Subject: Replacement motors for suction drums

We service sheet-fed offset presses. In the delivery, a suction drum grips the tail of each sheet and brakes it. The geared electric motor that turns the drum wears out, and we need a replacement, 1,000 a year, that a fitter can change at the press with ordinary hand tools.

It must give at least 0.5 Nm at 150 to 190 rpm, in both directions, all shift long, at 40 °C and in paper dust. We want 2,000 running hours from it. The press supplies 24 V DC and reverses it by swapping polarity. It limits the current to 1.6 A, behind a slow 1 A fuse. The cable has two straight receptacles for 2.8 x 0.8 mm tabs to DIN 46244; each needs 18 mm, with its wire, from the tab's shoulder. Its grommet fits a plain 11 mm hole. Live parts must be covered.

The unit hangs from a bracket 4 to 6 mm thick. The bracket has an 18 H7 hole and a 3 mm hole 14 mm from its centre, and it comes with an M16x1 nut. The drum's wheel needs a 20-tooth pinion, module 0.5, 20 degrees, 6 mm wide, ending 29 mm ahead of the bracket's rear face. Behind that face there is room 50 mm across and 175 mm long, which must also do for sliding the unit in and out. The bracket is thin and shakes, so please stay under 0.75 kg.

We can pay about 240 euros each. A precision turning shop that also winds small motors will build it. Any special tool must earn back its cost within a year. Two fitters do the assembly, and they have no time to adjust units by trial.

The designer's answer:

## What the drum and the press ask

I aim for 0.6 Nm at about 168 rpm, which leaves a margin on torque and sits mid-range on speed. That is 0.6 x 17.6 rad/s = 10.6 W.

The pinion's pitch radius is 5 mm, so the tooth force is 0.6 / 0.005 = 120 N. With the 20 degree pressure angle the shaft feels 120 / cos 20 = 128 N sideways, 26 mm ahead of the bracket. I use 130 N.

A jammed drum is the worst case. At the press's 1.6 A limit I estimate 1.2 Nm, which doubles the side load to about 255 N.

## Getting drum speed into a 50 mm space

| Layout | At the brief's limits | Verdict |
|---|---|---|
| Motor without gears | Torque grows with core diameter squared times length. From a 25 x 22 mm core giving 36 mNm, 0.5 Nm at 39 mm diameter needs 126 mm of core: about 1.2 kg | too heavy |
| Worm gear, motor crosswise | this rotor's core, end turns, commutator and bearings take 22 + 10 + 12.5 + 9 = 53.5 mm, before the worm | wider than 50 mm |
| One planetary stage, 25:1 | a 12-tooth sun needs a 288-tooth ring: 144 mm at module 0.5 | too wide |
| Spur train, output on the axis | the last wheel has about 16 mm radius; one tooth contact carries 0.6 / 0.016 = 38 N | fits, but loads its teeth hardest |
| Two planetary stages, 5:1 each | six contacts share the last stage: 0.6 / 0.0075 / 6 = 13 N | chosen |

The last two rows take 0.5 Nm plus 0.1 Nm of drag. The planetary train also keeps the body to 36 mm.

## Brushes or electronics

A brushless motor would last longer. But it would need a board that accepts a supply of either polarity, and that board comes out of the 240 euros. A brushed permanent-magnet motor reverses directly when the supply is swapped. I choose it for price and accept that brush wear sets its life.

## A rotor that runs at 4,200 rpm on 24 V

Nine coils of 66 turns make 1,188 conductors. With an estimated 0.24 mWb a pole, the back voltage at 70 turns a second is 1,188 x 0.00024 x 70 = 20 V. Winding resistance takes 0.9 A x 3.1 ohm = 2.8 V and the brushes about 1 V, which accounts for the 24 V.

Torque is 20 V x 0.9 A / 440 rad/s = 41 mNm, or about 36 mNm after friction. Each wire carries 0.45 A over 0.071 mm², so 6.4 A/mm². I estimate a 45 K rise, to be tested.

Two ferrite arcs sit 0.4 mm from the core. The 2 mm steel housing returns their flux. Each brush may wear 2.5 mm of its 5 mm while a bronze leaf follows it.

## Gears that fit inside their own screws

The sun has 12 teeth, the planets 18 and the ring 48, all module 0.5. Each stage gives 1 + 48/12 = 5. Both stages share one ring broached through the gear housing.

The four long screws lie on a 29.3 mm circle, which leaves 0.8 mm between their holes and the tooth roots. There they would break out of the motor flange's 31 mm collar, so an adapter plate takes their threads.

With an assumed 90% a stage, output is 36 mNm x 25 x 0.81 - 0.1 = 0.63 Nm.

## Carrying the pinion through the bracket

The nose has an 18 f7 register, then M16x1. Bush flange, shim and retaining ring are 14 mm across and the pinion 11 mm, so the bracket's nut passes over them all.

A ball bearing sits 11.5 mm behind the mounting face and a bronze bush is centred 7.5 mm ahead of it. The bush carries 130 x 37.5 / 19 = 257 N, or 2.7 MPa on 8 x 12 mm. Its drag is about 257 x 0.1 x 0.004 = 0.1 Nm. The shaft sees 130 x 18.5 / 50 mm³ = 48 MPa at mid-bush. In the retaining ring's 7 mm groove it sees 130 x 11.9 / 34 mm³ = 46 MPa, which the groove's sharp corners raise further, so this is its weakest place. A jam doubles both. Even a notch factor of 5 gives only 230 MPa in the groove, 460 in a jam; 42CrMo4 tempered to 1,100 MPa bears about 500 alternating.

The 3 mm pin holds the body against turning: 1.2 / 0.014 = 86 N in a jam. It also steadies the body while the nut is tightened.

## Pieces and processes at 1,000 a year

A casting die would have to pay for itself on 1,000 pieces, and the seats would still need turning. So the round bodies are turned. Planets (6,000 a year) and core sheets (44,000) are the likeliest to repay press tools.

| Pieces | Material | Process | What it asks of the shape |
|---|---|---|---|
| Cap, rear cover, front flange, adapter | aluminium 6061-T6 | turn, drill, tap; mill the cover's two openings | round steps, plain holes |
| Cap liner | bakelite | turn from rod | plain cup with 1 mm walls |
| Motor housing | steel S355 | turn from tube, zinc plate | seats bored in one chucking |
| Gear housing | steel C45 | turn, drill, broach | teeth run right through |
| Output flange, carriers | 11SMnPb30 | turn, drill, ream; mill the flange's notches | thread relief; pin holes in one jig |
| Shafts, suns | 42CrMo4 | turn, hob teeth, harden | room for the hob to run out |
| Planets | sintered steel | press, sinter | one outline throughout |
| Core | M400-50A | stamp, stack | 2 mm teeth in 0.5 mm sheet |
| Winding | enamelled copper wire | wind by machine, varnish | slots under half full |
| Brush holder | PBT-GF30 V0 | mould round the terminals | draft, no undercuts |
| Terminals, brush arms | brass C260, phosphor bronze | laser cut, form | flat strip |
| Brushes | graphite | mill | face curved to the commutator |
| Thrust rings | acetal | laser cut | flat |
| Magnet springs | stainless 301 | bend wire | one plane |
| Shaft sleeves | wound GRP | saw tube | one length for both ends |

In steel the cap would weigh about 153 g instead of 53 g, which would use up the mass allowance.

The brush holder's sockets cover only the first 6 mm of each receptacle, and a bare one could touch the metal cap beyond them. A bakelite liner, 1 mm thick, therefore covers the cap's wall and floor. The floor behind it is 6 mm thick, as 7 mm would leave the receptacle 17 mm instead of 18.

## Bought parts

These are the magnets, commutator, bearings 623, 624 and 627, flanged bush, dowels, wave washer, shim, retaining ring, capacitor, hot-surface signs and screws.

## Assembly without trial settings

1. Build and wind the rotor; press on its bearings.
2. Fit the brush gear to the rear cover. Spread the brushes with a fork and set in the rotor.
3. Press the front flange into the housing and stake it. Bond the magnets on a jig pinned in the flange's two tapped holes.
4. Press the rear end home with the same holes and the cover's pinned, which sets the brush timing. Roll the lip, then magnetise.
5. Press on the first sun, with the shaft supported through the rear cover. Screw on the adapter.
6. Build the output end; a 0.1 mm feeler sets its end play.
7. Stack the greased gears and tighten four screws. Bond the liner into the cap and fit the cap. Stick on the hot-surface signs.

## Check against the brief

| Target | Verdict |
|---|---|
| 0.5 Nm, 150 to 190 rpm, both ways | torque met by calculation: 0.6 Nm at 168 rpm; gear efficiency to be tested. Speed is not shown: at 85 °C ferrite has lost about 13% of its flux, which could take 0.5 Nm to 190 rpm |
| Continuous at 40 °C | about 85 °C in the winding, class 180 wire; to be tested |
| 1 A fuse, 1.6 A limit | 0.9 A by calculation at 0.6 Nm, only 10% under the fuse, and about 1.03 A with magnets at 85 °C; to be tested hot. More turns would lower both current and speed |
| 2,000 hours | missed: I expect 1,000 to 3,000, to be tested, so some units may fall short. At the worst rate each brush needs 2.5 x 2,000 / 1,000 = 5 mm to wear. On an arm 10 mm long that would tilt it by about 30° and upset its timing, so a longer brush must slide in a straight guide, which may widen the rear cover and the housing |
| Paper dust | shielded bearings and close spigots; only the shim covers the nose bush, which may need a seal; to be tested |
| Cable and tabs | 18 mm from shoulder to liner, with none to spare, so the cap must grow by the tolerances; the grommet's hold in the 7 mm of cap floor and liner is to be tested |
| Live parts covered | met: from outside by the cap, inside it by sockets and liner |
| Bracket, nut and pinion | met by the 18 f7 register, M16x1 and the 20-tooth pinion, 6 mm wide and ending at 29 mm. The pin is not shown to enter: at m6 it is up to 0.008 mm over 3 mm, so the buyer must give the hole's tolerance, or its end be ground down |
| 50 x 175 mm | met for the body: 42 x 127.5 mm with screw heads, and 156.5 mm long while the 29 mm of shaft is passed through the bracket; the cut-out and brush guides must keep within the 8 mm across and 18.5 mm in length that are left, less the cable's bend behind the cap, to be asked of the buyer |
| 0.75 kg | met: 0.65 kg estimated; the cut-out and brush guides must stay under the other 0.1 kg |
| Hand tools | met: one nut, two slotted screws |
| Tool payback | not costed; the holder's mould, at 1,000 a year, is the least certain; quotes must settle it before any tool is ordered |
| No adjusting by trial | met: pins and a feeler set what matters |
| 240 euros | not costed; brushes, turned bodies and standard bought parts serve it; the sum is due before release, cut-out and guides included |

Weak spots:

- There is no slip clutch or thermal cut-out. Stalled without the press's limit, the motor would draw about 7.5 A, which neither winding nor pinion bears.
- Held at 1.6 A, the winding may rise 130 K. At 40 °C that is 170 °C, close to its class, and the housing could burn a hand that clears the jam. Protection against this is missed: a thermal cut-out, reset by hand, must break one supply lead first; stall tests have to settle its place and temperature, and it may lengthen the cap. As it must stay closed in normal running, with the winding at 85 °C, the housing can still get too hot to touch, so it carries a hot-surface sign on each of two opposite sides.
- Worn brushes mean exchanging the motor.

The model below still lacks the cut-out and the longer brushes with their guides. No motor may go to a press without the cut-out, and the series waits for the brushes as well.

design.py (build123d, millimetres) builds the pieces and their assembly, and ends with product, the parts list, where each made piece names the folder of its shop programs. Its other words: bodies: what moves as one, the first standing still; joins: how the copies of a body hold; joints: a tree, each at 0 in the pose drawn; flexible: thin and springy; couples: gears, screws, belts and cables; order: each copy with the way it comes from, and how far; show: about six seconds of the product at work; stands: false if it is held, hung or bolted down; mounted: what a wall, door or bench holds; planet: wheels on a carrier; part_of: the larger machine; in_place: wound, tied or threaded where it sits; yearly: how many are made in a year; spec: the ratings, loads, sizes and flows of such a product; harnesses: wires and cables with their ends, holds and runs, cut to length.

FILE: design.py
"""Suction drum gearmotor of an offset press: a 24 V brushed motor and two planetary stages, 25:1.

Each piece is built along its own z. A name in _Y is a place on the product's axis, from the cap's face.
"""
from math import acos, cos, degrees, pi, radians, sin, tan

from build123d import *


# Fits and screw holes, on the diameter
SLIP = 0.05
TIGHT = 0.02                                    # core, commutator and pins, in reamed holes
SUN_TIGHT = 0.01                                # ground in honed; more would split the sun
K5 = 0.005                                      # the inner rings turn, and are pressed on
H7, G7 = 0.01, 0.02                             # the outer rings slide; G7 closes to H7 as the front flange is pressed in
F7 = 0.025                                      # off the output journal and the nose's register
KNURLED = 0.04                                  # under a straight knurl, which is cut but drawn plain
SPIGOT_TIGHT = 0.05
EDGE, STEP_EDGE, LEAD_IN = 0.3, 0.2, 0.5
M3, M3_CLEAR = 3, 3.4
M25, M25_CLEAR = 2.5, 2.7

# Cap
CAP_D, CAP_L, CAP_CHAMFER = 42, 36, 0.7
ENTRY_D = 11                                    # for the press's cable, which brings its own grommet and relief
CAP_PCD, CAP_TURN = 35, -35
SLOT_TURNS = (-105, -55)                        # the slots of the two screws
CAP_END, CAP_PLAY, CAP_SCREW_L = 6, 0.1, 25
LINER_T = 1                                     # keeps the receptacles off the cap's metal

# Motor housing and magnets
BODY_D, MOTOR_L, GROOVE_W = 36, 57, 1
CAN_BORE, SEAT_D, SPIGOT_L = 32, 33, 5
STAKE = 0.6                                     # the front edge is staked over the flange
LIP_L, LIP_T, LIP_IN = 2.5, 0.8, 0.5            # the rear lip is rolled into the cover
MAGNET_L, MAGNET_ARC = 28, 130
AIR_GAP, GLUE = 0.4, 0.05
CLIP_WIRE, CLIP_LEG, CLIP_X = 1, 18, 14
CLIP_PRELOAD = 8                                # degrees wider when free
HALF_GAP = radians(90 - MAGNET_ARC / 2)
CLIP_R = CLIP_X * tan(HALF_GAP) - CLIP_WIRE / 2 / cos(HALF_GAP)
SIGN_L, SIGN_ARC, SIGN_T = 25, 80, 0.1          # hot-surface signs, stuck on the housing

# Ball bearings: bore, outside, width, outside of the inner ring
B623, B624, B627 = (3, 10, 4, 5.2), (4, 13, 5, 6.9), (7, 22, 7, 11.8)
SHOULDER = 3                                    # a seat's lip is this much narrower
WAVE_T = 0.5                                    # room for the preload washer, which is 0.9 high when free

# Rear cover, front flange and adapter
COVER_D, COVER_L, COVER_FLOOR = 40, 12, 6
COVER_SPIGOT_L = 8
ROOM_D = 29                                     # for brushes and tabs
COVER_THREAD, COVER_DRILL, M3_CORE = 7, 9, 2.5
COLLAR_D, PILOT_D, PILOT_L = 31, 14, 2
ADAPTER_L, ADAPTER_PCD = 6, 23
SINK_D, SINK_L, ADAPTER_SCREW_L = 6, 3.2, 8
FLANGE_L = SPIGOT_L + GROOVE_W

# Brush gear
HOLDER_D, HOLDER_BORE, HOLDER_T = 28, 12, 2
BOSS_D, BOSS_L, BOSS_PLAY = 6.8, 7, 0.3
SOCKET_D, SOCKET_SPAN = 4, 2.5                  # each boss is an oblong socket round its tab
TAB_W, TAB_T, TAB_L, TAB_HOLE = 2.8, 0.8, 7, 1.2  # DIN 46244 tab; a straight receptacle and its wire have 18 mm
TAB_LEAD = 0.5
TERMINAL_W, TERMINAL_X = 4, 10
TERMINAL_IN, TERMINAL_OUT = 9, 1                # each way from the holder's seat
ANCHOR_D, ANCHOR_Z = 1.6, 0.5
ARM_W, ARM_T, ARM_BEND, ARM_TIP = 6, 0.15, 1, 2.5
KNEE_Y, ARM_LEAN = 3, 10
KNEE_PRELOAD, ARM_PRELOAD = 11, 14              # degrees: 0.85 N on a new brush, 0.3 N on one worn 2.5 mm
BRUSH_W, BRUSH_L, BRUSH_H = 3, 5, 5
TENON_W, TENON_L, TENON_H = 1.8, 2.8, 1.5
WINDOW_W, WINDOW_L = 2.1, 4
JAW_W, JAW_BEND, JAW_GRIP = 1.5, 0.3, 0.03      # two jaws, bent up from the window, pinch the tenon
CRADLE_AT, CRADLE = (6.5, 8), (5, 3, 1)         # for the capacitor

# Rotor
CORE_D, CORE_L, CORE_BORE = 25, 22, 5
SLOTS, TOOTH_W, SLOT_MOUTH = 9, 2, 1.5
SLOT_IN, SLOT_OUT = 4.8, 11.4
END_D, END_TURN, END_ROUND = 23.5, 5, 3         # the coils' end turns
SLEEVE_D, SLEEVE_BORE = 7, 5.1                  # insulates the shaft under them
ABUT_D, ABUT_L = 6, 1                           # the shaft's collar, between sleeve and front bearing
TURNS, WIRE = 66, 0.3                           # each of the nine lap coils; class 180; 3.1 ohm between the brushes
COMM_D, BAR_L, BAR_GAP, BAR_Z = 10, 9.5, 0.4, 1
HOOK_W, HOOK_L, HOOK_T = 1.2, 1.8, 0.5
HUB_D, HUB_L, HUB_BORE = 8.6, 12.5, 4.5
LEAD_R, LEAD_L, WELD_L = 6.2, 2, 1              # coil ends, from the end turns to the hooks
BRUSH_TOP = COMM_D / 2 + BRUSH_H
ARM_TOP = BRUSH_TOP + ARM_T
ARM_X = -TERMINAL_X + TAB_T / 2                 # the terminal's inner face
CORNER_X = ARM_X + (ARM_TOP - KNEE_Y) * tan(radians(ARM_LEAN))
JAW_Z = TENON_L / 2 - JAW_GRIP

# Gears
PRESSURE, BACKLASH = radians(20), 0.04          # each tooth is thinned so much: twice this in a mesh
MODULE, SHIFT = 0.5, 0.3                        # suns +, planets and ring
SUN_Z, PLANET_Z, PLANETS = 12, 18, 3
RING_Z = SUN_Z + 2 * PLANET_Z
RING_BORE = 23.2                                # tips shortened to clear the planets' roots
ORBIT_R = MODULE * (SUN_Z + PLANET_Z) / 2
STAGE = 1 + RING_Z / SUN_Z
SUN_L, SUN_BORE, STUB_D = 6.5, 3, 4.5
PLANET_L, PIN_D, PIN_L, PIN_OUT = 6, 3, 10, 5.8
CARRIER_D, CARRIER_L = 22, 5
OUT_CARRIER_L, OUT_HUB_D, OUT_SEAT_D = 6, 11, 6.5
THRUST_D, THRUST_BORE, THRUST_T = 22.8, 8.5, 0.5
FLOAT = 0.3                                     # end play of each set of planets
STUB_L = CARRIER_L - FLOAT

# Gear housing and output
GEAR_L, GEAR_CHAMFER = 47, 0.6
RECESS_D, RECESS_L = 34, 14.5
OUT_FLANGE_L = 15                               # stands proud, so that the bracket bears on it alone
TIES, TIE_PCD, TIE_L = 4, 29.3, 40
TIE_TURNS = [(n + 0.5) * 360 / TIES for n in range(TIES)]
NOTCH_W, NOTCH_L = 5, 6                         # for the screw heads
NOSE_D, NOSE_PITCH, NOSE_L = 16, 1, 12          # ISO 261 M16x1, for the nut of the press's 4 to 6 mm bracket
REGISTER_D, REGISTER_L = 18, 3                  # f7: centres the nose in the bracket's H7 hole
DOWEL_R, DOWEL_IN = 14, 6                       # the locating pin enters the bracket, against the torque of drive and nut
DOWEL_CORE, DOWEL_DRILL = 2.8, 7
RELIEF_D, RELIEF_W, NOSE_CHAMFER = 14.5, 2, 0.7
RING_ROOM = 1                                   # ahead of the ball bearing's inner ring
BUSH_D, BUSH_L = 11, 12
BUSH_FLANGE_D, BUSH_FLANGE_T = 14, 1.5          # stops on the nose and takes the thrust
BUSH_TIGHT = 0.03                               # bore and outside are sold so much over; pressed in, the bore is H7
SHIM_D, SHIM_T, END_PLAY = 14, 0.5, 0.1
ECLIP_GROOVE, ECLIP_D, ECLIP_T = 7, 14, 0.9     # DIN 6799
SHAFT_D, SHAFT_OUT, PINION_L = 8, 29, 6
JOURNAL_D = SHAFT_D - F7
PINION_MODULE, PINION_Z = 0.5, 20               # teeth of the shaft's head

# Places along the axis
COVER_Y = 20
CAN_Y = COVER_Y + COVER_L
CAN_L = MOTOR_L - COVER_L
HOLDER_Y = COVER_Y + COVER_FLOOR
ROTOR_Y = HOLDER_Y - B623[2]
BRUSH_Y = HOLDER_Y + TERMINAL_IN - ARM_W / 2
FLANGE_Y = CAN_Y + CAN_L - SPIGOT_L
CORE_Y = FLANGE_Y - ABUT_L - END_TURN - CORE_L
HUB_Y = CORE_Y - END_TURN - HUB_L
MAGNET_Y = CORE_Y + (CORE_L - MAGNET_L) / 2
SIGN_Y = CORE_Y + (CORE_L - SIGN_L) / 2
GEAR_Y = FLANGE_Y + FLANGE_L
RING_Y = GEAR_Y + ADAPTER_L
PLANET_ROOM = THRUST_T + PLANET_L + FLOAT
CARRIER_Y = RING_Y + PLANET_ROOM
STAGE2_Y = CARRIER_Y + CARRIER_L
OUT_CARRIER_Y = STAGE2_Y + PLANET_ROOM
OUT_FLANGE_Y = GEAR_Y + GEAR_L - RECESS_L
FACE_Y = OUT_FLANGE_Y + OUT_FLANGE_L
SHIM_Y = FACE_Y + NOSE_L + BUSH_FLANGE_T + END_PLAY
SUN_Y = RING_Y - FLOAT
OUT_SEAT_L = OUT_FLANGE_Y - OUT_CARRIER_Y
JOURNAL_Z = OUT_SEAT_L + B627[2] + RING_ROOM
SHAFT_L = FACE_Y + SHAFT_OUT - OUT_CARRIER_Y
ECLIP_Z = SHIM_Y + SHIM_T - OUT_CARRIER_Y

# Rotor shaft: diameter and end of the seats of bearing, commutator, core, collar, bearing and sun
ROTOR_STEPS = [(d, y - ROTOR_Y) for d, y in [
    (B623[0] + K5, HOLDER_Y), (HUB_BORE + TIGHT, HUB_Y + HUB_L), (CORE_BORE + TIGHT, FLANGE_Y - ABUT_L),
    (ABUT_D, FLANGE_Y), (B624[0] + K5, SUN_Y), (SUN_BORE + SUN_TIGHT, SUN_Y + SUN_L)]]

# Rated, continuous: 4,200 rpm and 36 mNm at the rotor, 168 rpm and 0.6 Nm at the pinion; the winding rises 45 K.
# The press limits the supply to 1.6 A (130 K) behind a slow 1 A fuse; stalled, the motor would draw 7.5 A.
VOLTS, AMPS = 24, 0.9
UP = (Align.CENTER, Align.CENTER, Align.MIN)
OUTWARD = (Align.MIN, Align.CENTER)


def rod(d, start, end, mode=Mode.ADD):
    """Adds a cylinder on the axis to the part in hand."""
    with Locations((0, 0, start)):
        Cylinder(d / 2, end - start, align=UP, mode=mode)


def bore(d, start, end):
    rod(d, start, end, Mode.SUBTRACT)


def rims(part, *places):
    """The round edges at each (diameter, z)."""
    return [e for e in part.edges().filter_by(GeomType.CIRCLE) for d, z in places
            if abs(2 * e.radius - d) < 1e-3 and abs(e.arc_center.Z - z) < 1e-3]


def polar(r, angle):
    return r * cos(radians(angle)), r * sin(radians(angle))


def tip_d(module, teeth, shift=0):
    return module * (teeth + 2 + 2 * shift)


def gear_outline(module, teeth, shift=0, root=None, tip=None, thinned=BACKLASH):
    """Involute spur teeth, one of them on +x; root and tip are radii."""
    pitch = module * teeth / 2
    base = pitch * cos(PRESSURE)
    tip = tip or tip_d(module, teeth, shift) / 2
    root = root or tip - 2.25 * module
    thick = module * (pi / 2 + 2 * shift * tan(PRESSURE)) - thinned
    low = max(base, root)

    def half(r):
        roll = acos(base / r)
        return degrees(thick / 2 / pitch + tan(PRESSURE) - PRESSURE - tan(roll) + roll)

    radii = [low + (tip - low) * (i / 4) ** 1.5 for i in range(5)]
    step, foot = 360 / teeth, half(low)
    with BuildSketch() as outline:
        with BuildLine():
            for a in (n * step for n in range(teeth)):
                for side in (-1, 1):
                    Spline([polar(r, a + side * half(r)) for r in radii])
                    if root < base:
                        Line(polar(root, a + side * foot), polar(base, a + side * foot))
                CenterArc((0, 0), tip, a - half(tip), 2 * half(tip))
                CenterArc((0, 0), root, a + foot, step - 2 * foot)
        make_face()
    return outline.sketch


def ring_outline():
    """The room inside the ring gear; a ring tooth stands on +x."""
    floor = MODULE * (RING_Z / 2 + 1.25 - SHIFT)
    room = gear_outline(MODULE, RING_Z, -SHIFT, RING_BORE / 2, floor, -BACKLASH)
    return room.rotate(Axis.Z, 180 / RING_Z)


def planet_outline():
    """A tooth gap lies on +x and on -x."""
    return gear_outline(MODULE, PLANET_Z, -SHIFT).rotate(Axis.Z, 180 / PLANET_Z)


def tie_places():
    return PolarLocations(TIE_PCD / 2, TIES, start_angle=TIE_TURNS[0])


def oblongs(d):
    """One round each terminal."""
    with BuildSketch() as s:
        with PolarLocations(TERMINAL_X, 2):
            SlotCenterToCenter(SOCKET_SPAN, d, rotation=90)
    return s.sketch


def make_cap():
    with BuildPart() as p:
        rod(CAP_D, 0, CAP_L)
        bore(COVER_D, COVER_Y, CAP_L)
        bore(ROOM_D, CAP_END, COVER_Y)
        bore(ENTRY_D, 0, CAP_END)
        chamfer(rims(p, (CAP_D, 0), (ENTRY_D, 0), (ENTRY_D, CAP_END)), CAP_CHAMFER)
        chamfer(rims(p, (CAP_D, CAP_L), (COVER_D, CAP_L)), EDGE)
        with PolarLocations(CAP_PCD / 2, 2):
            bore(M3_CLEAR, 0, COVER_Y)
    return p.part


def make_cap_liner():
    """An insulating cup on the cap's floor; the cable's hole runs on through it."""
    outside, length = ROOM_D - SLIP, COVER_Y - CAP_END - CAP_PLAY
    with BuildPart() as p:
        rod(outside, 0, length)
        bore(outside - 2 * LINER_T, LINER_T, length)
        bore(ENTRY_D, 0, LINER_T)
        chamfer(rims(p, (outside, 0), (ENTRY_D, LINER_T)), EDGE)
    return p.part


def make_rear_cover():
    """End bell round the brush gear; the cap sits on it."""
    outside, spigot, length = COVER_D - CAP_PLAY, CAN_BORE + SPIGOT_TIGHT, COVER_L + COVER_SPIGOT_L
    with BuildPart() as p:
        rod(outside, 0, COVER_L)
        rod(CAN_BORE - 2 * LIP_IN, COVER_L, length)
        rod(spigot, COVER_L + LIP_L, length)
        bore(ROOM_D, COVER_FLOOR, length)
        bore(B623[1] + H7, COVER_FLOOR - B623[2] - WAVE_T, COVER_FLOOR)
        bore(B623[1] - SHOULDER, 0, COVER_FLOOR)
        chamfer(rims(p, (outside, 0), (outside, COVER_L), (spigot, length)), EDGE)
        chamfer(rims(p, (B623[1] + H7, COVER_FLOOR)), LEAD_IN)
        extrude(oblongs(BOSS_D), COVER_FLOOR, mode=Mode.SUBTRACT)
        with PolarLocations(CAP_PCD / 2, 2):
            bore(M3_CORE, 0, COVER_DRILL)
            bore(M3, 0, COVER_THREAD)
    return p.part


def make_motor_housing(staked=True):
    """As closed over both ends or, if not staked, as turned."""
    inside, seat, outside, step = CAN_BORE / 2, SEAT_D / 2, BODY_D / 2, CAN_L - SPIGOT_L
    rolled = inside - LIP_IN * staked
    lip = [(inside, LIP_L), (rolled, LIP_L - LIP_T), (rolled, 0)]
    bead = [(seat + 1.5 * STAKE, CAN_L), (seat + STAKE, CAN_L - STAKE), (seat + STAKE / 2, CAN_L),
            (seat - STAKE, CAN_L), (seat, CAN_L - STAKE)] if staked else [(seat, CAN_L)]
    with BuildPart() as p:
        with BuildSketch(Plane.XZ):
            Polygon(*lip, *[(r + LIP_T, z) for r, z in reversed(lip)], (outside, LIP_L), (outside, CAN_L),
                    *bead, (seat, step), (inside, step), align=None)
        revolve(axis=Axis.Z)
        chamfer(rims(p, (BODY_D, LIP_L), (BODY_D, CAN_L)), EDGE)
    return p.part


def make_magnet_spring():
    """A wire hairpin that spreads the magnets against the housing."""
    with BuildPart() as p:
        with BuildLine(Plane.YZ):
            Line((-CLIP_R, 0), (-CLIP_R, CLIP_LEG))
            CenterArc((0, CLIP_LEG), CLIP_R, 180, -180)
            Line((CLIP_R, CLIP_LEG), (CLIP_R, 0))
        with BuildSketch():
            with Locations((0, -CLIP_R)):
                Circle(CLIP_WIRE / 2)
        sweep()
    return p.part


def make_front_flange():
    spigot, pilot, length = SEAT_D + SPIGOT_TIGHT, PILOT_D - SLIP, FLANGE_L + PILOT_L
    with BuildPart() as p:
        rod(spigot, 0, SPIGOT_L)
        rod(COLLAR_D, SPIGOT_L, FLANGE_L)
        rod(pilot, FLANGE_L, length)
        bore(B624[1] + G7, 0, B624[2])
        bore(B624[1] - SHOULDER, 0, length)
        chamfer(rims(p, (spigot, 0), (pilot, length)), EDGE)
        chamfer(rims(p, (B624[1] + G7, 0)), LEAD_IN)
        chamfer(rims(p, (spigot, SPIGOT_L)), STAKE)
        with PolarLocations(ADAPTER_PCD / 2, 2):
            bore(M3, 0, FLANGE_L)
    return p.part


def make_adapter():
    with BuildPart() as p:
        rod(RECESS_D - SLIP, 0, ADAPTER_L)
        bore(PILOT_D, 0, ADAPTER_L)
        chamfer(p.edges().filter_by(GeomType.CIRCLE), EDGE)
        with Locations((0, 0, ADAPTER_L)), PolarLocations(ADAPTER_PCD / 2, 2):
            CounterBoreHole(M3_CLEAR / 2, SINK_D / 2, SINK_L)
        with tie_places():
            bore(M25, 0, ADAPTER_L)
    return p.part


def terminal_outline():
    """y = 0 at the holder's seat; plastic keys through the upper hole."""
    with BuildSketch() as s:
        with Locations((0, -TERMINAL_OUT)):
            Rectangle(TERMINAL_W, TERMINAL_OUT + TERMINAL_IN, align=(Align.CENTER, Align.MIN))
            Rectangle(TAB_W, TAB_L, align=(Align.CENTER, Align.MAX))
        chamfer(s.vertices().group_by(Axis.Y)[0], TAB_LEAD)
        with Locations((0, ANCHOR_Z)):
            Circle(ANCHOR_D / 2, mode=Mode.SUBTRACT)
        with Locations((0, -TERMINAL_OUT - TAB_L / 2)):
            Circle(TAB_HOLE / 2, mode=Mode.SUBTRACT)
    return s.sketch


def make_terminal():
    with BuildPart() as p:
        with BuildSketch(Plane.YZ):
            add(terminal_outline())
        extrude(amount=TAB_T / 2, both=True)
    return p.part


def make_brush_holder():
    """Moulded round both terminals; its sockets insulate tabs and receptacles through the cover."""
    with BuildPart() as p:
        rod(HOLDER_D, 0, HOLDER_T)
        bore(HOLDER_BORE, 0, HOLDER_T)
        extrude(oblongs(BOSS_D - BOSS_PLAY), -BOSS_L, taper=1)
        with BuildSketch(Plane.XY.offset(-TERMINAL_OUT)):
            add(oblongs(SOCKET_D))
        extrude(amount=-BOSS_L, taper=-1, mode=Mode.SUBTRACT)
        with Locations((*CRADLE_AT, HOLDER_T - CRADLE[2])):
            Box(*CRADLE, align=UP, mode=Mode.SUBTRACT)
        with PolarLocations(TERMINAL_X, 2):
            add(make_terminal(), mode=Mode.SUBTRACT)
    return p.part


def make_brush_arm():
    """A leaf spring: the foot lies on the terminal, the jaws hold the brush's tenon and feed it."""
    with BuildPart() as p:
        with BuildSketch():
            with BuildLine():
                FilletPolyline((ARM_X, -TERMINAL_W / 2), (ARM_X, KNEE_Y), (CORNER_X, ARM_TOP), (ARM_TIP, ARM_TOP),
                               radius=ARM_BEND + ARM_T)
                offset(amount=ARM_T, side=Side.RIGHT)
            make_face()
        extrude(amount=ARM_W / 2)
        with Locations((0, ARM_TOP, 0)):
            Box(WINDOW_W, TENON_H, WINDOW_L, mode=Mode.SUBTRACT)
        with BuildSketch(Plane.YZ):
            with BuildLine():
                FilletPolyline((BRUSH_TOP + TENON_H, JAW_Z), (BRUSH_TOP, JAW_Z), (BRUSH_TOP, ARM_W / 2), radius=JAW_BEND + ARM_T)
                offset(amount=ARM_T, side=Side.RIGHT)
            make_face()
        extrude(amount=JAW_W / 2, both=True)
        mirror(about=Plane.XY)
    return p.part


def make_brush():
    on_y = (Align.CENTER, Align.MIN, Align.CENTER)
    with BuildPart() as p:
        Box(BRUSH_W, BRUSH_TOP, BRUSH_L, align=on_y)
        Cylinder(COMM_D / 2, BRUSH_L, mode=Mode.SUBTRACT)
        with Locations((0, BRUSH_TOP, 0)):
            Box(TENON_W, TENON_H, TENON_L, align=on_y)
    return p.part


def make_rotor_shaft():
    with BuildPart() as p:
        start = 0
        for d, end in ROTOR_STEPS:
            rod(d, start, end)
            start = end
        chamfer([f.outer_wire().edge() for f in p.faces().filter_by(Axis.Z)], EDGE / 2)
    return p.part


def slot_outlines():
    with BuildSketch() as s:
        Circle(SLOT_OUT)
        Circle(SLOT_IN, mode=Mode.SUBTRACT)
        with PolarLocations(0, SLOTS):
            Rectangle(CORE_D / 2, TOOTH_W, align=OUTWARD, mode=Mode.SUBTRACT)
        fillet(s.vertices(), 0.5)
    return s.sketch


def make_core(hole=CORE_BORE):
    with BuildPart() as p:
        with BuildSketch():
            Circle(CORE_D / 2)
            Circle(hole / 2, mode=Mode.SUBTRACT)
            add(slot_outlines(), mode=Mode.SUBTRACT)
            with PolarLocations(SLOT_OUT - 1, SLOTS, start_angle=180 / SLOTS):
                Rectangle(CORE_D, SLOT_MOUTH, align=OUTWARD, mode=Mode.SUBTRACT)
        extrude(amount=CORE_L)
    return p.part


def make_winding():
    """The room of the coils: slots and end turns."""
    with BuildPart() as p:
        rod(END_D, -END_TURN, 0)
        rod(END_D, CORE_L, CORE_L + END_TURN)
        bore(SLEEVE_D, -END_TURN, CORE_L + END_TURN)
        fillet(rims(p, (END_D, -END_TURN), (END_D, CORE_L + END_TURN)), END_ROUND)
        extrude(slot_outlines(), CORE_L)
    return p.part


def make_gear_housing():
    with BuildPart() as p:
        rod(BODY_D, 0, GEAR_L)
        chamfer(p.edges().filter_by(GeomType.CIRCLE), GEAR_CHAMFER)
        bore(RECESS_D, 0, ADAPTER_L)
        bore(RECESS_D, GEAR_L - RECESS_L, GEAR_L)
        extrude(ring_outline(), GEAR_L, mode=Mode.SUBTRACT)
        with tie_places():
            bore(M25_CLEAR, 0, GEAR_L)
    return p.part


def make_first_sun():
    with BuildPart() as p:
        extrude(gear_outline(MODULE, SUN_Z, SHIFT), SUN_L)
        bore(SUN_BORE, 0, SUN_L)
    return p.part


def make_second_sun():
    """Its knurled stub is pressed into the first carrier."""
    with BuildPart() as p:
        rod(STUB_D + KNURLED, 0, STUB_L)
        chamfer(rims(p, (STUB_D + KNURLED, 0)), EDGE)
        with BuildSketch(Plane.XY.offset(STUB_L)):
            add(gear_outline(MODULE, SUN_Z, SHIFT))
        extrude(amount=SUN_L)
    return p.part


def make_planet(hole=PIN_D + SLIP):
    with BuildPart() as p:
        extrude(planet_outline(), PLANET_L)
        bore(hole, 0, PLANET_L)
    return p.part


def make_first_carrier():
    """Floats: the meshes of both stages centre it."""
    with BuildPart() as p:
        rod(CARRIER_D, 0, CARRIER_L)
        bore(STUB_D, 0, CARRIER_L)
        chamfer(p.edges().filter_by(GeomType.CIRCLE), EDGE)
        with PolarLocations(ORBIT_R, PLANETS):
            bore(PIN_D - TIGHT, 0, CARRIER_L)
    return p.part


def make_output_carrier():
    """Its hub bears on the ball bearing's inner ring."""
    with BuildPart() as p:
        rod(CARRIER_D, 0, OUT_CARRIER_L)
        rod(OUT_HUB_D, OUT_CARRIER_L, OUT_SEAT_L)
        bore(OUT_SEAT_D, 0, OUT_SEAT_L)
        chamfer(rims(p, (CARRIER_D, 0), (CARRIER_D, OUT_CARRIER_L), (OUT_SEAT_D, OUT_SEAT_L)), EDGE)
        with PolarLocations(ORBIT_R, PLANETS):
            bore(PIN_D - TIGHT, 0, OUT_CARRIER_L)
    return p.part


def make_output_flange():
    outside, length = RECESS_D - SLIP, OUT_FLANGE_L + NOSE_L
    register, step = REGISTER_D - F7, OUT_FLANGE_L + REGISTER_L
    with BuildPart() as p:
        rod(outside, 0, OUT_FLANGE_L)
        rod(register, OUT_FLANGE_L, step)
        rod(RELIEF_D, step, length)
        rod(NOSE_D, step + RELIEF_W, length)
        bore(B627[1] + H7, 0, B627[2])
        bore(B627[1] - SHOULDER, 0, B627[2] + RING_ROOM)
        bore(BUSH_D, 0, length)
        chamfer(rims(p, (outside, 0), (outside, OUT_FLANGE_L), (register, step), (B627[1] + H7, 0), (BUSH_D, length)), EDGE)
        chamfer(rims(p, (NOSE_D, length)), NOSE_CHAMFER)
        with Locations((DOWEL_R, 0, OUT_FLANGE_L)):
            bore(DOWEL_CORE, -DOWEL_DRILL, 0)
            bore(PIN_D - TIGHT, -DOWEL_IN, 0)
        with tie_places():
            bore(M25_CLEAR, 0, OUT_FLANGE_L)
        with BuildSketch(Plane.XY.offset(OUT_FLANGE_L)):
            with tie_places():
                Circle(NOTCH_W / 2)
                Rectangle(NOTCH_W, NOTCH_W, align=OUTWARD)
        extrude(amount=-NOTCH_L, mode=Mode.SUBTRACT)
    return p.part


def make_output_shaft():
    """Knurled seat for the carrier, bearing seat, journal, groove for the retaining ring, and drive pinion."""
    with BuildPart() as p:
        rod(OUT_SEAT_D + KNURLED, 0, OUT_SEAT_L)
        rod(B627[0] + K5, OUT_SEAT_L, JOURNAL_Z)
        rod(JOURNAL_D, JOURNAL_Z, ECLIP_Z)
        rod(ECLIP_GROOVE, ECLIP_Z, SHAFT_L)
        rod(JOURNAL_D, ECLIP_Z + ECLIP_T + SLIP, SHAFT_L)
        chamfer(rims(p, (OUT_SEAT_D + KNURLED, 0)), EDGE)
        chamfer(rims(p, (B627[0] + K5, OUT_SEAT_L), (JOURNAL_D, JOURNAL_Z)), STEP_EDGE)
        with BuildSketch(Plane.XY.offset(SHAFT_L)):
            add(gear_outline(PINION_MODULE, PINION_Z))
        extrude(amount=-PINION_L)
    return p.part


def make_ring(inside, outside, width):
    """Bearing rings, sleeves and washers."""
    with BuildPart() as p:
        rod(outside, 0, width)
        bore(inside, 0, width)
    return p.part


def make_thrust_ring():
    return make_ring(THRUST_BORE, THRUST_D, THRUST_T)


def make_shaft_sleeve():
    return make_ring(SLEEVE_BORE, SLEEVE_D, END_TURN)


# Bought parts
def make_magnet():
    """A ground ferrite arc, oriented through its wall: 0.4 T remanence, 0.24 mWb a pole."""
    inner, outer = CORE_D / 2 + AIR_GAP, CAN_BORE / 2 - GLUE
    with BuildPart() as p:
        with BuildSketch(Plane.XZ.rotated((0, 0, -MAGNET_ARC / 2))):
            with Locations((inner, 0)):
                Rectangle(outer - inner, MAGNET_L, align=Align.MIN)
        revolve(axis=Axis.Z, revolution_arc=MAGNET_ARC)
    return p.part


def make_warning_sign():
    """Yellow film, bent round the motor housing; its print is not drawn."""
    with BuildPart() as p:
        with BuildSketch(Plane.XZ.rotated((0, 0, -SIGN_ARC / 2))):
            with Locations((BODY_D / 2 + GLUE, 0)):
                Rectangle(SIGN_T, SIGN_L, align=Align.MIN)
        revolve(axis=Axis.Z, revolution_arc=SIGN_ARC)
    return p.part


def make_commutator_hub():
    """The bars' anchors inside it are not drawn"""
    return make_ring(HUB_BORE, HUB_D, HUB_L)


def make_commutator_bar():
    """The wire is looped round the hook, which is then folded down and fused."""
    with BuildPart() as p:
        with BuildSketch():
            apex = BAR_GAP / 2 / sin(pi / SLOTS)
            x, y = polar(COMM_D, 180 / SLOTS)
            Polygon((apex, 0), (apex + x, -y), (apex + x, y), align=None)
            Circle(COMM_D / 2, mode=Mode.INTERSECT)
            Circle(HUB_D / 2, mode=Mode.SUBTRACT)
        extrude(amount=BAR_L)
        with Locations((COMM_D / 2 + WIRE + HOOK_T, 0, BAR_L)):
            for depth, length in ((WIRE + 2 * HOOK_T, HOOK_T), (HOOK_T, HOOK_L)):
                Box(depth, HOOK_W, length, align=(Align.MAX, Align.CENTER, Align.MAX))
        fillet(p.edges().filter_by(Axis.Y).group_by(Axis.X)[-1].sort_by(Axis.Z)[-1], HOOK_T)
    return p.part


def make_inner_ring(bearing):
    return make_ring(bearing[0], bearing[3], bearing[2])


def make_outer_ring(bearing):
    return make_ring(bearing[3] + 0.2, bearing[1], bearing[2])


def make_bush():
    with BuildPart() as p:
        rod(BUSH_D + BUSH_TIGHT, 0, BUSH_L)
        rod(BUSH_FLANGE_D, BUSH_L - BUSH_FLANGE_T, BUSH_L)
        bore(SHAFT_D + BUSH_TIGHT, 0, BUSH_L)
    return p.part


def make_retaining_ring():
    with BuildPart() as p:
        with BuildSketch():
            Circle(ECLIP_D / 2)
            Circle(ECLIP_GROOVE / 2, mode=Mode.SUBTRACT)
            Rectangle(ECLIP_D, 5.8, align=OUTWARD, mode=Mode.SUBTRACT)
        extrude(amount=ECLIP_T)
    return p.part


def make_planet_pin():
    with BuildPart() as p:
        rod(PIN_D, 0, PIN_L)
        chamfer(p.edges().filter_by(GeomType.CIRCLE), EDGE)
    return p.part


def make_cap_screw(head_d=5.5, head_l=2, slot_w=0.8, slot_l=0.9):
    """ISO 1207 M3 slotted cheese head."""
    with BuildPart() as p:
        rod(M3, -CAP_SCREW_L, 0)
        rod(head_d, 0, head_l)
        fillet(rims(p, (head_d, head_l)), EDGE)
        with Locations((0, 0, head_l - slot_l)):
            Box(head_d, slot_w, slot_l, align=UP, mode=Mode.SUBTRACT)
    return p.part


def make_socket_screw(d, length, head_d, key):
    """ISO 4762."""
    with BuildPart() as p:
        rod(d, -length, 0)
        rod(head_d, 0, d)
        with BuildSketch(Plane.XY.offset(d)):
            RegularPolygon(key / 2, 6, major_radius=False)
        extrude(amount=-d / 2, mode=Mode.SUBTRACT)
    return p.part


def make_capacitor(lead_d=0.5):
    """Its axial leads lie on the brush holder, z = 0, and are bent to the terminals' outer faces."""
    (x, y), end = CRADLE_AT, TERMINAL_X + (TAB_T + lead_d) / 2
    with BuildPart() as p:
        with BuildLine(Plane.XY.offset(lead_d / 2)):
            FilletPolyline((end, 0), (end, y), (-end, y), (-end, 0), radius=1)
        with BuildSketch(Plane.XZ):
            with Locations((end, lead_d / 2)):
                Circle(lead_d / 2)
        sweep()
        with Locations(Location((x, y, lead_d / 2), (0, 90, 0))):
            Cylinder(1.25, 4)
    return p.part


AXIS = Location((0, 0, CAP_D / 2), (-90, 0, 0))
FLIP = Rot(180, 0, 0)
SIDES = (CAP_TURN, CAP_TURN + 180)
GEAR_TURN = -90
ORBITS = [GEAR_TURN + n * 360 / PLANETS for n in range(PLANETS)]


def at(y, turn=0, radius=0):
    """A place at y on the product's axis, turned about it and moved out."""
    return AXIS * Rot(0, 0, turn) * Pos(radius, 0, y)


if __name__ == "__main__":
    planet, pin, bar = make_planet(), make_planet_pin(), make_commutator_bar()
    adapter_screw = make_socket_screw(M3, ADAPTER_SCREW_L, 5.5, 2.5)
    tie_screw = make_socket_screw(M25, TIE_L, 4.5, 2)
    assembly = Compound(children=[
        at(CAN_Y) * make_motor_housing(),  # Motor housing-1
        *[at(SIGN_Y, a) * make_warning_sign() for a in (-90, 90)],  # Warning sign
        *[at(MAGNET_Y, a + 90) * make_magnet() for a in SIDES],  # Magnet
        *[at(CORE_Y, a, CLIP_X) * make_magnet_spring() for a in SIDES],  # Magnet spring
        at(FLANGE_Y) * make_front_flange(),  # Front flange-1
        at(FLANGE_Y) * make_outer_ring(B624),  # Front bearing outer-1
        at(FLANGE_Y) * make_inner_ring(B624),  # Front bearing inner-1
        at(ROTOR_Y) * make_rotor_shaft(),  # Rotor shaft-1
        at(CORE_Y) * make_core(),  # Core-1
        at(CORE_Y) * make_winding(),  # Winding-1
        *[at(y) * make_shaft_sleeve() for y in (CORE_Y + CORE_L, CORE_Y - END_TURN)],  # Shaft sleeve
        at(HUB_Y) * make_commutator_hub(),  # Commutator hub-1
        *[at(HUB_Y + BAR_Z, n * 360 / SLOTS) * bar for n in range(SLOTS)],  # Commutator bar
        at(COVER_Y, CAP_TURN) * make_rear_cover(),  # Rear cover-1
        at(ROTOR_Y - WAVE_T) * make_ring(7.2, 9.8, WAVE_T),  # Wave washer-1
        at(ROTOR_Y) * make_outer_ring(B623),  # Rear bearing outer-1
        at(ROTOR_Y) * make_inner_ring(B623),  # Rear bearing inner-1
        at(HOLDER_Y, CAP_TURN) * make_brush_holder(),  # Brush holder-1
        *[at(HOLDER_Y, a, -TERMINAL_X) * make_terminal() for a in SIDES],  # Terminal
        *[at(BRUSH_Y, a) * make_brush_arm() for a in SIDES],  # Brush arm
        *[at(BRUSH_Y, a) * make_brush() for a in SIDES],  # Brush
        at(HOLDER_Y + HOLDER_T, CAP_TURN) * make_capacitor(),  # Capacitor-1
        at(0, CAP_TURN) * make_cap(),  # Cap-1
        at(CAP_END) * make_cap_liner(),  # Cap liner-1
        *[at(0, a, CAP_PCD / 2) * Rot(0, 0, s - a) * FLIP * make_cap_screw() for a, s in zip(SIDES, SLOT_TURNS)],  # Cap screw
        at(GEAR_Y) * make_adapter(),  # Adapter-1
        *[at(RING_Y - SINK_L, a, ADAPTER_PCD / 2) * adapter_screw for a in (0, 180)],  # Adapter screw
        at(GEAR_Y) * make_gear_housing(),  # Gear housing-1
        at(SUN_Y, GEAR_TURN) * make_first_sun(),  # First sun-1
        *[at(y) * make_thrust_ring() for y in (RING_Y, STAGE2_Y)],  # Thrust ring
        *[at(y + THRUST_T + FLOAT / 2, a, ORBIT_R) * planet for y in (RING_Y, STAGE2_Y) for a in ORBITS],  # Planet
        *[at(y - PIN_OUT, a, ORBIT_R) * pin for y in (CARRIER_Y, OUT_CARRIER_Y) for a in ORBITS],  # Planet pin
        at(CARRIER_Y, GEAR_TURN) * make_first_carrier(),  # First carrier-1
        at(STAGE2_Y - STUB_L, GEAR_TURN) * make_second_sun(),  # Second sun-1
        at(OUT_CARRIER_Y, GEAR_TURN) * make_output_carrier(),  # Output carrier-1
        at(OUT_CARRIER_Y) * make_output_shaft(),  # Output shaft-1
        at(OUT_FLANGE_Y) * make_output_flange(),  # Output flange-1
        at(FACE_Y - DOWEL_IN, 0, DOWEL_R) * pin,  # Locating pin-1
        at(OUT_FLANGE_Y) * make_outer_ring(B627),  # Output bearing outer-1
        at(OUT_FLANGE_Y) * make_inner_ring(B627),  # Output bearing inner-1
        at(SHIM_Y - END_PLAY - BUSH_L) * make_bush(),  # Nose bush-1
        at(SHIM_Y) * make_ring(SHAFT_D + SLIP, SHIM_D, SHIM_T),  # Shim-1
        at(SHIM_Y + SHIM_T) * make_retaining_ring(),  # Retaining ring-1
        *[at(FACE_Y - NOTCH_L) * place * tie_screw for place in tie_places()],  # Gearhead screw
        ])


def copies(name, count, first=1):
    return [f"{name}-{first + n}" for n in range(count)]


def bearing(name):
    return [f"{name} bearing outer-1", f"{name} bearing inner-1"]


def hinge(name, on, place):
    return {"name": name, "type": "hinge", "on": on, "moves": name, "at": list(place.position), "axis": [0, 1, 0]}


def coil_ends(n):
    """The end of one coil and the start of the next, fused under the hook of bar n."""
    turn, face = (n - 1) * 360 / SLOTS, CORE_Y - END_TURN
    return {"name": f"Coil ends {n}", "after": "Winding-1",
            "ends": {"coil": {"on": "Winding-1", "by": "lead", "at": list(at(face, turn, LEAD_R).position), "out": [0, -1, 0]},
                     "bar": {"on": f"Commutator bar-{n}", "by": "weld", "out": [0, 1, 0],
                             "at": list(at(face - LEAD_L - WELD_L, turn, LEAD_R).position)}},
            "runs": [["coil", LEAD_L, "bar"]],
            "wires": 2 * [[f"BAR{n}", "coil.1", "bar.1", "AWG28 orange", AMPS / 2]]}


def from_front(names, travel):
    return {"put": names, "from": [0, 1, 0], "travel": travel}


def from_rear(names, travel):
    return {"put": names, "from": [0, -1, 0], "travel": travel}


ALUMINIUM, FREE_CUTTING, ALLOY_STEEL = "aluminium 6061-T6", "free-cutting steel 11SMnPb30", "alloy steel 42CrMo4"
MADE = {
    "Cap": (ALUMINIUM, "#14488c anodised aluminium"),
    "Cap liner": ("bakelite", "brown plastic"),
    "Rear cover": (ALUMINIUM, "aluminium"),
    "Motor housing": ("structural steel S355", "zinc steel"),
    "Magnet spring": ("stainless spring steel 301", "stainless steel"),
    "Front flange": (ALUMINIUM, "aluminium"),
    "Adapter": (ALUMINIUM, "aluminium"),
    "Brush holder": ("PBT-GF30 V0", "black plastic"),
    "Terminal": ("brass C260", "tin"),
    "Brush arm": ("phosphor bronze", "bronze"),
    "Brush": ("graphite", "graphite"),
    "Rotor shaft": (ALLOY_STEEL, "steel"),
    "Core": ("electrical steel M400-50A", "steel"),
    "Winding": ("copper winding", "copper"),
    "Shaft sleeve": ("filament-wound GRP", "#b8b070 plastic"),
    "Gear housing": ("steel C45", "zinc steel"),
    "First sun": (ALLOY_STEEL, "steel"),
    "Second sun": (ALLOY_STEEL, "steel"),
    "Planet": ("sintered steel", "steel"),
    "First carrier": (FREE_CUTTING, "steel"),
    "Output carrier": (FREE_CUTTING, "steel"),
    "Thrust ring": ("acetal (POM)", "white plastic"),
    "Output flange": (FREE_CUTTING, "zinc steel"),
    "Output shaft": (ALLOY_STEEL, "steel"),
}
PIECES = {name: {"folder": name.lower().replace(" ", "_"), "material": material, "finish": finish}
          for name, (material, finish) in MADE.items()}
PIECES["Brush arm"]["flexible"] = PIECES["Magnet spring"]["flexible"] = True
PIECES["Motor housing"]["set"] = True
PIECES["Output flange"]["threads"] = [{"male": True, "d": NOSE_D, "pitch": NOSE_PITCH,
                                       "from": [0, 0, OUT_FLANGE_L + NOSE_L],
                                       "to": [0, 0, OUT_FLANGE_L + REGISTER_L + RELIEF_W]}]
COMMUTATOR = f"hook commutator {COMM_D} x {HUB_BORE} x {HUB_L}, {SLOTS} bars"
BARS = copies("Commutator bar", SLOTS)
# Screws that take medium thread locker: name, count, and what they enter
LOCKED = [("Cap screw", 2, "Rear cover-1"), ("Adapter screw", 2, "Front flange-1"), ("Gearhead screw", TIES, "Adapter-1")]
# Each stage: driving joint, its sun, driven joint, its carrier, place, number of its first planet
STAGES = [("rotor", "First sun-1", "carrier", "First carrier-1", RING_Y, 1),
          ("carrier", "Second sun-1", "output", "Output carrier-1", STAGE2_Y, 1 + PLANETS)]

product = {
    "name": "Suction drum gearmotor",
    "yearly": 1000,
    "part_of": "sheet-fed offset press",
    "stands": False,
    "mounted": ["Output flange-1"],
    "pieces": {
        **PIECES,
        # all three are shielded and greased for life, type 2Z, clearance C3
        **{f"{name} bearing {ring}": {"bought": f"BEARING {size}"}
           for name, size in (("Rear", 623), ("Front", 624), ("Output", 627)) for ring in ("outer", "inner")},
        "Wave washer": {"bought": "bearing preload wave washer 7.2 x 9.8, 0.9 free", "material": "spring steel",
                        "finish": "steel", "flexible": True},
        "Magnet": {"bought": f"ferrite arc magnet Y30H-2, radially oriented, {MAGNET_ARC} degrees x {MAGNET_L} for a {CAN_BORE} bore",
                   "material": "ceramic ferrite magnet", "finish": "dark grey ceramic"},
        "Commutator hub": {"bought": COMMUTATOR, "material": "bakelite", "finish": "brown plastic"},
        "Commutator bar": {"bought": COMMUTATOR, "material": "copper ETP", "finish": "copper"},
        "Capacitor": {"bought": "axial ceramic capacitor 100 nF 100 V", "finish": "#c8963c plastic", "grams": 0.2},
        "Warning sign": {"bought": "hot-surface sign ISO 7010-W017, 25 x 25, self-adhesive polyester film",
                         "finish": "#f2c200 plastic", "grams": 0.1},
        "Nose bush": {"bought": "oil-filled flanged bush 8 x 11 x 12, flange 14 x 1.5", "material": "sintered bronze",
                      "finish": "bronze"},
        "Shim": {"bought": "DIN 988 shim washer 8 x 14 x 0.5", "material": "spring steel", "finish": "steel"},
        "Retaining ring": {"bought": f"DIN6799 {ECLIP_GROOVE}"},
        **{name: {"bought": f"ISO 8734 hardened dowel pin {PIN_D} x {PIN_L}", "material": "bearing steel 100Cr6", "finish": "steel"}
           for name in ("Planet pin", "Locating pin")},
        "Adapter screw": {"bought": f"ISO4762 M3x{ADAPTER_SCREW_L}"},
        "Gearhead screw": {"bought": f"ISO4762 M2.5x{TIE_L}"},
        "Cap screw": {"bought": f"ISO 1207 slotted cheese head screw M3x{CAP_SCREW_L}", "material": "steel", "finish": "nickel",
                      "threads": [{"male": True, "d": M3, "pitch": 0.5, "from": [0, 0, 0], "to": [0, 0, -CAP_SCREW_L]}]},
    },
    # The thrust rings and the shim lie loose, and are listed with a neighbour
    "bodies": {
        "frame": ["Motor housing-1"],
        "rotor": ["Rotor shaft-1", "Core-1", "Winding-1", "Commutator hub-1", *BARS, "First sun-1",
                  *copies("Shaft sleeve", 2), "Front bearing inner-1", "Rear bearing inner-1"],
        "carrier": ["First carrier-1", "Second sun-1", "Thrust ring-2", *copies("Planet pin", PLANETS)],
        "output": ["Output shaft-1", "Output carrier-1", "Output bearing inner-1", "Shim-1", "Retaining ring-1",
                   *copies("Planet pin", PLANETS, 1 + PLANETS)],
        **{f"planet {n}": [f"Planet-{n}"] for n in range(1, 2 * PLANETS + 1)},
    },
    "joins": [
        ["Front flange-1", "Motor housing-1", "press"],
        ["Rear cover-1", "Motor housing-1", "press"],
        ["Motor housing-1", "Front flange-1", "stake"],
        ["Motor housing-1", "Rear cover-1", "stake"],
        ["Brush holder-1", "Rear cover-1", "glue"],
        *[join for n in (1, 2) for join in (
            [f"Magnet-{n}", "Motor housing-1", "glue"],
            [f"Magnet spring-{n}", "Magnet-1", "glue"],  # sprung in while the magnets' adhesive is wet
            [f"Magnet spring-{n}", "Magnet-2", "glue"],
            ["Brush holder-1", f"Terminal-{n}", "overmould"],
            [f"Brush arm-{n}", f"Terminal-{n}", "solder"],
            [f"Brush arm-{n}", f"Brush-{n}", "clamp"],
            [f"Brush-{n}", f"Brush arm-{n}", "glue"],  # conductive epoxy locks the jaws
            ["Winding-1", f"Shaft sleeve-{n}", "glue"],  # varnish
            ["Capacitor-1", f"Terminal-{n}", "solder"])],
        ["Capacitor-1", "Brush holder-1", "glue"],
        ["Cap liner-1", "Cap-1", "glue"],
        *[[name, "Motor housing-1", "glue"] for name in copies("Warning sign", 2)],
        *[[name, "Rotor shaft-1", "press"] for name in
          ("Core-1", "Commutator hub-1", "First sun-1", "Front bearing inner-1", "Rear bearing inner-1")],
        ["Winding-1", "Core-1", "glue"],  # varnish
        ["Second sun-1", "First carrier-1", "press"],
        *[[name, carrier, "press"] for *_, carrier, _, first in STAGES for name in copies("Planet pin", PLANETS, first)],
        ["Output carrier-1", "Output shaft-1", "press"],
        ["Output bearing inner-1", "Output shaft-1", "press"],
        ["Locating pin-1", "Output flange-1", "press"],
        ["Nose bush-1", "Output flange-1", "press"],
        *[[name, tapped, "glue"] for screw, count, tapped in LOCKED for name in copies(screw, count)],
    ],
    "joints": [
        hinge("rotor", "frame", at(CORE_Y)),
        hinge("carrier", "frame", at(CARRIER_Y)),  # it has no bearing, and floats on its meshes
        hinge("output", "frame", at(FACE_Y)),
        *[hinge(f"planet {first + n}", driven, at(y + PLANET_ROOM / 2, a, ORBIT_R))
          for _, _, driven, _, y, first in STAGES for n, a in enumerate(ORBITS)],
    ],
    "couples": [couple for drive, sun, driven, _, _, first in STAGES for couple in (
        {"follows": driven, "drive": drive, "ratio": 1 / STAGE, "planet": True,
         "between": [f"Planet-{first}", sun]},
        *[{"follows": f"planet {n}", "drive": drive, "ratio": -RING_Z / PLANET_Z / STAGE, "planet": True,
           "between": [f"Planet-{n}", sun]} for n in range(first, first + PLANETS)])],
    "harnesses": [coil_ends(n) for n in range(1, SLOTS + 1)],
    "order": [
        # The wound rotor is varnished, its commutator skimmed on the shaft, and the whole balanced
        {"group": "rotor", "steps": [
            {"put": ["Rotor shaft-1"]},
            from_rear(["Shaft sleeve-1"], 55),
            from_rear(["Core-1"], 50),
            from_rear(["Shaft sleeve-2"], 25),
            from_rear(["Commutator hub-1", *BARS], 25),
            {"put": ["Winding-1"], "in_place": "wound"},
            from_rear(bearing("Rear"), 8),
            from_front(bearing("Front"), 25)]},
        # The holder is moulded round the terminals, not pushed on
        {"group": "brush gear", "steps": [
            {"put": copies("Terminal", 2)},
            from_front(["Brush holder-1"], 20),
            from_front(["Capacitor-1"], 12),
            from_front(copies("Brush arm", 2), 10),
            *[{"put": [f"Brush-{n}"], "from": list(-at(0, a).y_axis.direction), "travel": 3}
              for n, a in enumerate(SIDES, 1)]]},
        {"group": "rear end", "steps": [
            {"put": ["Rear cover-1"]},
            from_front(["Wave washer-1"], 25),
            from_front(["@brush gear"], 35),
            from_front(["@rotor"], 25)]},  # in the open, while a fork spreads the brushes
        {"group": "first stage", "steps": [
            {"put": ["First carrier-1"]},
            from_front(["Second sun-1"], 8),
            from_rear(copies("Planet pin", PLANETS), 8),
            from_rear(copies("Planet", PLANETS), 8)]},
        {"group": "output end", "steps": [
            {"put": ["Output flange-1"]},
            from_front(["Nose bush-1"], 15),  # on a sizing mandrel
            from_front(["Locating pin-1"], 20),
            from_rear(bearing("Output"), 10),
            from_front(["Shim-1"], 5),
            from_front(["Output shaft-1"], 40),
            {"put": ["Retaining ring-1"], "from": [-1, 0, 0], "travel": 15},
            from_rear(["Output carrier-1"], 10),  # pressed home with a feeler under the shim, which sets the end play
            from_rear(copies("Planet pin", PLANETS, 1 + PLANETS), 8),
            from_rear(copies("Planet", PLANETS, 1 + PLANETS), 8)]},
        {"group": "cap", "steps": [
            {"put": ["Cap-1"]},
            from_front(["Cap liner-1"], 35)]},
        {"put": ["Motor housing-1"]},
        from_front(["Front flange-1"], 10),  # then the edge is staked
        # Brush timing: the magnets' jig stands on this flange, pinned in its two tapped holes,
        # and the closing press pins the same holes and the rear cover's two.
        from_rear(copies("Magnet", 2), 40),
        from_rear(copies("Magnet spring", 2), 40),
        from_rear(["@rear end"], 65),  # guided by the shaft's tip; then the lip is rolled, and the magnets are magnetised
        from_front(["First sun-1"], 10),  # the shaft stands on a pin through the rear cover
        from_front(["Adapter-1"], 15),
        from_front(copies("Adapter screw", 2), 20),
        from_front(["Gear housing-1"], 15),
        from_front(["Thrust ring-1"], 45),
        from_front(["@first stage"], 45),  # both stages are greased as they go in
        from_front(["Thrust ring-2"], 35),
        from_front(["@output end"], 35),
        from_front(copies("Gearhead screw", TIES), 50),
        from_rear(["@cap"], 30),
        from_rear(copies("Cap screw", 2), 30),
        {"put": ["Warning sign-1"], "from": [0, 0, 1], "travel": 10},
        {"put": ["Warning sign-2"], "from": [0, 0, -1], "travel": 10},
    ],
    "show": [{"move": {"rotor": 360 * STAGE ** 2}, "seconds": 4, "steady": True},
             {"move": {"rotor": 180 * STAGE ** 2}, "seconds": 2, "steady": True}],
    "spec": {
        "volts": VOLTS, "watts": VOLTS * AMPS, "grams": 650, "size": [CAP_D, FACE_Y + SHAFT_OUT + 2, CAP_D],
        "mates": [["Output flange-1", "M16x1"], ["Output flange-1", f"register {REGISTER_D} f7"],
                  ["Locating pin-1", f"dowel {PIN_D} at radius {DOWEL_R}"],
                  ["Output shaft-1", f"spur pinion module {PINION_MODULE}, {PINION_Z} teeth"],
                  *[[name, f"DIN 46244 tab {TAB_W} x {TAB_T}"] for name in copies("Terminal", 2)]],
        "work": [{"drive": "rotor", "by": "motor", "out": "output", "travel": 360 / STAGE ** 2, "newtons": 600, "rated": 36}],
        "loads": [{"joint": "output", "newton_metres": 0.6},
                  {"on": "Output shaft-1", "newtons": 130, "way": [0, 0, -1],
                   "at": [0, FACE_Y + SHAFT_OUT - PINION_L / 2, CAP_D / 2]}],
    },
}
